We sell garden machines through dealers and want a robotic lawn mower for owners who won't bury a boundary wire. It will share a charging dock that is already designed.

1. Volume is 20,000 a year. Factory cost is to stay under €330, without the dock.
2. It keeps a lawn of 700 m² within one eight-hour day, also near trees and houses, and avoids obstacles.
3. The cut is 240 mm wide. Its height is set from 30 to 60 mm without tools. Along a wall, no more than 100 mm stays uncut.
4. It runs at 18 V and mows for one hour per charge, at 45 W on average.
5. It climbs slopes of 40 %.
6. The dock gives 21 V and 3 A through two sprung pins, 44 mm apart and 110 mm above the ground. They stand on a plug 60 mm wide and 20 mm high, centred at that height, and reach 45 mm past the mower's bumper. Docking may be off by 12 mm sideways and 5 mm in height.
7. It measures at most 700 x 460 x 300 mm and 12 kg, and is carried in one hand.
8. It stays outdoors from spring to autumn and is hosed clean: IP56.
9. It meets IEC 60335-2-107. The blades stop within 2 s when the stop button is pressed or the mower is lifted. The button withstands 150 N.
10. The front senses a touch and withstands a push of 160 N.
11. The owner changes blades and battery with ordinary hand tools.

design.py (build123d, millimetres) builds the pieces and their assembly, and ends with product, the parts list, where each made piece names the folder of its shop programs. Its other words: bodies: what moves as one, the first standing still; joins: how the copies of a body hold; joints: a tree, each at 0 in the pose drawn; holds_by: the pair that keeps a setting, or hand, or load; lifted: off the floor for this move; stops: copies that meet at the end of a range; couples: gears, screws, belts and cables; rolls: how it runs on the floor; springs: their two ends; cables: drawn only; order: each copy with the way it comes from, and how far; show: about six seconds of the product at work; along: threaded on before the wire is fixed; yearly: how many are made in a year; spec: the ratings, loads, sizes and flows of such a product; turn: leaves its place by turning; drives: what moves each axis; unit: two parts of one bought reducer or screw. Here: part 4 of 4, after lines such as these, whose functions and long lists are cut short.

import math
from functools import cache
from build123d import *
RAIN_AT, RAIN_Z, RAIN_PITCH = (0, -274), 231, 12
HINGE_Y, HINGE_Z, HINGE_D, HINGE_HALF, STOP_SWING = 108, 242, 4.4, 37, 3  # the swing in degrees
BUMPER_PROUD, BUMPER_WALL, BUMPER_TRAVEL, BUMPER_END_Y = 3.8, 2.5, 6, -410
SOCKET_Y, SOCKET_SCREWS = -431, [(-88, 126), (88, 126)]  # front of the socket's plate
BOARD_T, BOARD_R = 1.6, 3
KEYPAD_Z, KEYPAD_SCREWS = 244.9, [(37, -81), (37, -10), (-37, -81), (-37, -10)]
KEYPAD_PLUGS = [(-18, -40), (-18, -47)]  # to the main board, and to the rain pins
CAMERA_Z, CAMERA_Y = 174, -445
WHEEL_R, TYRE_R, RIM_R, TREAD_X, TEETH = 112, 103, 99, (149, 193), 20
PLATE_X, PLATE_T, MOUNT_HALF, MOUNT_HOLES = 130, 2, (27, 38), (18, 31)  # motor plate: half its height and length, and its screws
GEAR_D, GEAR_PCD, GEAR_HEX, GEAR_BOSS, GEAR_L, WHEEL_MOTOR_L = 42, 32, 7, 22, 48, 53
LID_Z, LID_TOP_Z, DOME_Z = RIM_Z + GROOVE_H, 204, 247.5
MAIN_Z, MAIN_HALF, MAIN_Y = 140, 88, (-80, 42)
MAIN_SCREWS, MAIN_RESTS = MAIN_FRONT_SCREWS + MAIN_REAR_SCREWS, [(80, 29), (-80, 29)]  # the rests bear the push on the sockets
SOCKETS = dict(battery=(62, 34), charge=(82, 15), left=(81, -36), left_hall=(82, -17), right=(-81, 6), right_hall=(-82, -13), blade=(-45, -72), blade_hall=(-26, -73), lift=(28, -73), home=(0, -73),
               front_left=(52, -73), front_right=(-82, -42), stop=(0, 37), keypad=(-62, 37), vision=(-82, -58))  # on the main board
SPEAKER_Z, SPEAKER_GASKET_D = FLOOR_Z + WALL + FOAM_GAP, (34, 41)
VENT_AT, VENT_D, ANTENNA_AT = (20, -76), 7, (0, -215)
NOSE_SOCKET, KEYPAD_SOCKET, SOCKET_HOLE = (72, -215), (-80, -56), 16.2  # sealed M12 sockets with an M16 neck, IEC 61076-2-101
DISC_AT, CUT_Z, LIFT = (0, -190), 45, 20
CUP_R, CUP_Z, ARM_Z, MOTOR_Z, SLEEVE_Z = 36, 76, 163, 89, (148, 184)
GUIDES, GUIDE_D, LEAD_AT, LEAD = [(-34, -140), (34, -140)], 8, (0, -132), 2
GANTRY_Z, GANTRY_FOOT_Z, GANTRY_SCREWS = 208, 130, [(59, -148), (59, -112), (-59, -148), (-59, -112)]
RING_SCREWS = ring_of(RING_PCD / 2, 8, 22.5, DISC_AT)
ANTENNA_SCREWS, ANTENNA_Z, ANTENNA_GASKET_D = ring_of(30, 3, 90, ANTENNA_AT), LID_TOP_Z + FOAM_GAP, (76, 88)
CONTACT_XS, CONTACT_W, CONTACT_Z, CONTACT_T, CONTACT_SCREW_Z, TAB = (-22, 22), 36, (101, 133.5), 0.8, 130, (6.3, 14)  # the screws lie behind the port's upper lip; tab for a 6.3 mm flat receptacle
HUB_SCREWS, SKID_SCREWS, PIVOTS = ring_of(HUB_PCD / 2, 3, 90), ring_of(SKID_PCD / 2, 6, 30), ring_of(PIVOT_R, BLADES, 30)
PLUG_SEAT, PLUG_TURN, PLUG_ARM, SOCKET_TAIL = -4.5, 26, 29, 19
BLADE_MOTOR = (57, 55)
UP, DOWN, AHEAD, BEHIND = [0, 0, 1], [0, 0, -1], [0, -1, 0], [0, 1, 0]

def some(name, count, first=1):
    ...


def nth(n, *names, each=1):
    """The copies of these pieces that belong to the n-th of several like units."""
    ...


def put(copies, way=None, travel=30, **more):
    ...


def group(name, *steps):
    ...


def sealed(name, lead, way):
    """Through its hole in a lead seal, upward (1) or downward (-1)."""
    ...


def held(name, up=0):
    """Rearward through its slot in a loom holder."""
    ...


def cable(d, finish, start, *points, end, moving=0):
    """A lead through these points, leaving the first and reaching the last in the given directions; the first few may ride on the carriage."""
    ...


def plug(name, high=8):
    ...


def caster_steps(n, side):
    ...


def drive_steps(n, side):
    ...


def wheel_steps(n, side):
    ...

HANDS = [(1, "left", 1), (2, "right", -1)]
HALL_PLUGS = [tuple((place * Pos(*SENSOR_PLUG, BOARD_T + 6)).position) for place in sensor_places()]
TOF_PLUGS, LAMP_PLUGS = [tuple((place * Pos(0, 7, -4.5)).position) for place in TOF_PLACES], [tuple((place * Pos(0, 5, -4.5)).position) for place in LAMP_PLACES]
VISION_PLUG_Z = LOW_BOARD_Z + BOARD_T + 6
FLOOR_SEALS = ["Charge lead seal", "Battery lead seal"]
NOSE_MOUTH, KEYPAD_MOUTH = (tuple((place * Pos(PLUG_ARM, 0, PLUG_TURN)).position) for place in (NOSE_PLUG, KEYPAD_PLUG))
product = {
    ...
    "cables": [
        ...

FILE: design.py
        *[cable(2.5, "grey rubber", (-side, 0, 0), (side * (PLATE_X - GEAR_L - WHEEL_MOTOR_L), -4, WHEEL_R + 10), (side * 17, -17, 124), (side * 32, -31, 126), (side * 80, -31, 130), (side * 97, -26, 148),
                (side * 91, SOCKETS[f"{hand}_hall"][1] - 2, 164), plug(f"{hand}_hall"), end=DOWN) for n, hand, side in HANDS],
        cable(5, "black rubber", UP, (18, -200, MOTOR_Z + BLADE_MOTOR[1]), (14, -200, 164), (-12, -200, 175), (-42, -200, 175), (-78, -186, 160), *held("blade"), (-72, -104, 166), (-56, -84, 173), plug("blade", 11), end=DOWN, moving=4),
        cable(2.5, "grey rubber", UP, (18, -192, MOTOR_Z + BLADE_MOTOR[1]), (14, -192, 164), (-12, -192, 175), (-42, -192, 175), (-70, -180, 162), *held("blade_hall"), (-58, -100, 176), (-34, -82, 168), plug("blade_hall"), end=DOWN, moving=4),
        cable(3, "black rubber", (1, 0, 0), (16, LEAD_AT[1], GANTRY_Z + 28.5), (40, -130, 235), (54, -122, 217), (56, -118, 192), (52, -96, 174), (34, -78, 168), plug("lift"), end=DOWN),
        *[cable(2, colour, BEHIND, (CONTACT_XS[k], SOCKET_Y + TAB[1], CONTACT_Z[0] - 1.4), (13 * side, -398, 99), *sealed("charge", k, 1), (20, -372 - 1.5 * side, 140), (92, -345, 140 + 1.5 * side),
                (104, -300, 141 + 1.5 * side), *held("charge", 1.1 * side), (106, -120, 146 + 1.5 * side), (111, -50, 158 + 1.5 * side), (96, 8, 172 + 1.5 * side),
                (SOCKETS["charge"][0], SOCKETS["charge"][1] + 2 * side, MAIN_Z + BOARD_T + 11), end=DOWN)
          for k, (side, colour) in enumerate(((-1, "black rubber"), (1, "red rubber")))],
        cable(4, "grey rubber", UP, HALL_PLUGS[0], (85, -378, 162), (96, -335, 152), (96, -270, 152), *held("front_left"), (96, -130, 152), (62, -84, 168), plug("front_left"), end=DOWN),
        cable(4, "grey rubber", UP, HALL_PLUGS[1], (-85, -378, 162), (-104, -335, 152), (-106, -280, 152), (-106, -220, 152), *held("front_right"), (-104, -100, 152), (-94, -50, 168), plug("front_right"), end=DOWN),
        cable(4, "grey rubber", UP, HALL_PLUGS[2], (0, -105, 141), (0, -92, 148), (0, -82, 162), plug("home"), end=DOWN),
        cable(4, "grey rubber", DOWN, HALL_PLUGS[3], (0, 35, 168), plug("stop"), end=DOWN),
        cable(4.5, "grey rubber", DOWN, (*KEYPAD_PLUGS[0], KEYPAD_Z - 6), *sealed("keypad", 0, -1), (-30, -28, 209), (-52, -4, 214), (-73, -4, 222), KEYPAD_MOUTH, end=AHEAD),
        cable(4, "grey rubber", DOWN, (*KEYPAD_SOCKET, LID_TOP_Z - SOCKET_TAIL), (-74, -42, 172), (-68, -10, 174), (-63, 24, 171), plug("keypad"), end=DOWN),
        *[cable(1.2, "grey rubber", DOWN, (side * RAIN_PITCH / 2, RAIN_AT[1], RAIN_Z - 7), (side * RAIN_PITCH / 2 - 8, -273, 216 - side), (-54 + side, -250, 218), (-72 + side, -170, 220), (-70 + side, -100, 214),
                (-32 + side, -58, 211), *sealed("keypad", lead, 1), (KEYPAD_PLUGS[1][0] + side, KEYPAD_PLUGS[1][1], KEYPAD_Z - 6), end=UP) for lead, side in ((1, -1), (2, 1))],
        cable(3, "black rubber", UP, (-37.5, -316, VISION_PLUG_Z), (-46, -300, 152), (-90, -240, 146), (-98, -200, 144), *held("vision"), (-98, -100, 147), (-88, -68, 166), plug("vision"), end=DOWN),
        cable(2.5, "black rubber", UP, (-37.5, -334, VISION_PLUG_Z), (-48, -326, 150), (-70, -290, 156), (-78, -274, 150), (-78, -265, VISION_PLUG_Z), end=DOWN),
        cable(1.8, "black rubber", DOWN, (*ANTENNA_AT, ANTENNA_Z), (0, -221, 195), (-20, -250, 186), (-55, -280, 160), (-61.5, -290, VISION_PLUG_Z - 3), end=DOWN),
        *[cable(1.2, colour, UP, (37.5, -312 + v, VISION_PLUG_Z), (50, -308 + v, 147), (62, -300 + v, 138), (67, -296 + v, SPEAKER_Z + 3.7), end=DOWN) for v, colour in ((0, "red rubber"), (2, "black rubber"))],
        cable(3, "black rubber", BEHIND, (0, CAMERA_Y + 6, CAMERA_Z), (2, -420, 179), (22, -380, 196), (52, -330, 212), (69, -280, 222), NOSE_MOUTH, end=BEHIND),
        *[cable(1.6, "grey rubber", (-side * turn, 1, 0), start, (side * 88 + side * 14 * turn, -421 + 4 * turn, 166 + 4 * turn), (side * (82 + 8 * turn), -390, 188), (side * (60 + 3 * turn) + 14, -330, 209),
                *([(20, -302 + 2 * turn, 210)] if side < 0 else []), (68 + 7 * side, -278, 220 + 2 * turn), tuple(Vector(NOSE_MOUTH) + (2.2 * side, 0, 2 * turn - 1.6)), end=BEHIND)
          for n, hand, side in HANDS for start, turn in ((TOF_PLUGS[n - 1], 0.2), (LAMP_PLUGS[n - 1], 1.4))],
        cable(5, "black rubber", DOWN, (*NOSE_SOCKET, LID_TOP_Z - SOCKET_TAIL), (70, -232, 168), (60, -275, 166), (43, -318, 163), (37.5, -334, VISION_PLUG_Z), end=DOWN),
    ],
    "order": [
        put("Tub-1"), put(some("Hatch insert", 6), DOWN), put(nth(1, *FLOOR_SEALS), UP), put("Vent-1", UP), put("Speaker gasket-1", UP), put("Speaker-1", UP), put(some("Speaker screw", 2), UP),
        put(["Stem bush-1", "Stem bush-3"], DOWN), put(["Stem bush-2", "Stem bush-4"], UP),
        *[step for n, hand, side in HANDS for step in caster_steps(n, side) + drive_steps(n, side)],
        put(some("Hall board", 3), UP), put(some("Hall board screw", 6), UP), put(some("Lift guide", 2), UP),
        group("carriage", put("Motor cup-1"), put(some("Guide bush", 2), DOWN), put(some("Guide bush", 2, 3), UP), put(some("Bush ring", 2), DOWN), put(some("Bush ring", 2, 3), UP),
              put("Home magnet-1", DOWN), put("Magnet screw-1", DOWN), put(["Blade motor-1", "Blade motor shaft-1"], UP, 120), put(some("Sealing washer", 4), DOWN),
              put(some("Blade motor screw", 4), DOWN), put("Blade shaft seal-1", DOWN), put("Lead nut-1", DOWN), put(some("Lead nut screw", 2), DOWN)),
        put("@carriage", UP, 160),
        group("lift", put("Lift frame-1"), put(["Lift motor-1", "Lead screw-1"], UP, 100), put(some("Lift motor screw", 4), DOWN, 15)),
        put("@lift", UP, 100), put(some("Lift frame screw", 4), UP),
        put(["Main board-1", "Vision computer-1", "Radio module-1"], UP, 40), put(some("Main board screw", len(MAIN_SCREWS)) + some("Module screw", 8), UP), put("Heat sink-1", UP),
        group("lid", put("Lid-1"), put(["Nose socket-1", "Keypad socket-1"], UP), put(some("Socket nut", 2), DOWN),
              put("Antenna gasket-1", UP), put("RTK antenna-1", UP), put(some("Antenna screw", 3), DOWN), put("Hall board-4", DOWN), put(some("Hall board screw", 2, 7), DOWN)),
        put("Lid seal-1", UP), put("@lid", UP, 110), put(some("Lid screw", 14), UP),
        group("camera", put("Camera window-1"), put("Camera-1", BEHIND), put(some("Camera screw", 2), BEHIND)),
        group("front cover", put("Front cover-1"), put("@camera", DOWN, 50)),
        group("keypad case", put("Keypad case-1"), put("Keypad lead seal-1", DOWN), put("Vent-2", UP)),
        group("top cover", put("Top cover-1"), put(some("Rain pin", 2), UP), put("Panel film-1", UP), put("Start button-1", UP), put("Keypad board-1", DOWN), put(some("Keypad screw", 4), DOWN),
              put("Keypad gasket-1", DOWN), put("@keypad case", DOWN), put(some("Keypad case screw", 4), DOWN)),
        group("stop button", put("Stop button-1"), put(some("Stop magnet", 2), DOWN)),
        group("body", put("Shoulder frame-1"), put(["Left lamp lens-1", "Right lamp lens-1"], UP), put(nth(1, "Ranging sensor", "Lamp", each=2), DOWN),
              put("@stop button", DOWN, 100), put(some("Stop spring", 2), DOWN, 90), put("Stop tray-1", DOWN, 80), put(some("Stop screw", 4), DOWN),
              put("@front cover", UP, 70), put("@top cover", UP, 90), put(some("Cover screw", 10), DOWN),
              put(["Left side panel-1", "Right side panel-1"], DOWN, 60), put(some("Side panel screw", 2), DOWN)),
        put(["Nose plug-1", "Keypad plug-1"], UP), put("@body", UP, 220), put(some("Body screw", 6), DOWN),
        group("socket", put("Charging socket-1"), put(some("Charging contact", 2), AHEAD, 50), put(some("Contact screw", 2), AHEAD, 50)),
        put("@socket", AHEAD, 70), put(some("Socket screw", 2), AHEAD),
        group("bumper", put("Bumper-1"), put(some("Bumper magnet", 2), BEHIND), put(some("Bumper rod", 2), BEHIND), put("Comb-1", DOWN, 50), put(some("Comb screw", 4), DOWN),
              put(some("Bumper spring", 2), BEHIND, 160)),
        put("@bumper", AHEAD, 180), put(some("Bumper clip", 2), DOWN, 70),
        put("Bellows-1", DOWN, 70), put("Bellows ring-1", DOWN, 70), put(some("Ring screw", len(RING_SCREWS)), DOWN), put("Blade shield-1", DOWN, 50), put(some("Shield screw", 4), DOWN),
        group("disc", put("Blade disc-1"), put(some("Blade insert", 3), DOWN), put("Disc hub-1", UP), put(some("Disc screw", 3), DOWN), put(some("Blade", 3), DOWN), put(some("Blade screw", 3), DOWN)),
        put("@disc", DOWN, 40),
        group("skid plate", put("Skid hub-1"), put(["Skid bearing outer-1", "Skid bearing inner-1"], DOWN), put("Skid plate-1", DOWN), put(some("Skid screw", len(SKID_SCREWS)), DOWN)),
        put("@skid plate", DOWN), put("Hub washer-1", DOWN), put("Hub screw-1", DOWN, 35),
        *[step for n, hand, side in HANDS for step in wheel_steps(n, side)],
        group("battery", put("Battery pack-1"), put("Battery plug-1", [1, 0, 0], 15)),
        put("@battery", DOWN, 40), put("Battery strap-1", DOWN), put(some("Strap screw", 2), DOWN), put("Hatch gasket-1", DOWN), put("Hatch-1", DOWN), put(some("Hatch screw", 6), DOWN),
    ],
    "show": [
        {"move": {"cutting height": LIFT}, "seconds": 0.8},
        {"move": {"roll": 300, "blade disc": -1440}, "seconds": 1.5, "steady": True},
        {"move": {"cutting height": -LIFT, "blade disc": -2520}, "seconds": 1.2, "steady": True},
        {"move": {"roll": 650, "blade disc": -3960}, "seconds": 1.5, "steady": True},
        {"move": {"bumper": BUMPER_TRAVEL}, "seconds": 0.3},
        {"move": {"bumper": 0, "roll": 520, "left caster.turn": 180, "right caster.turn": 180}, "seconds": 0.9},
        {"move": {"stop button": STOP_SWING}, "seconds": 0.3},
    ],
    "spec": {"size": [414, 602, 260], "grams": 10000, "volts": 18, "watts": 45, "ip": 56, "run_hours": 1,
             "loads": [{"joint": "stop button", "newtons": 150}, {"joint": "bumper", "newtons": 160}]},
}
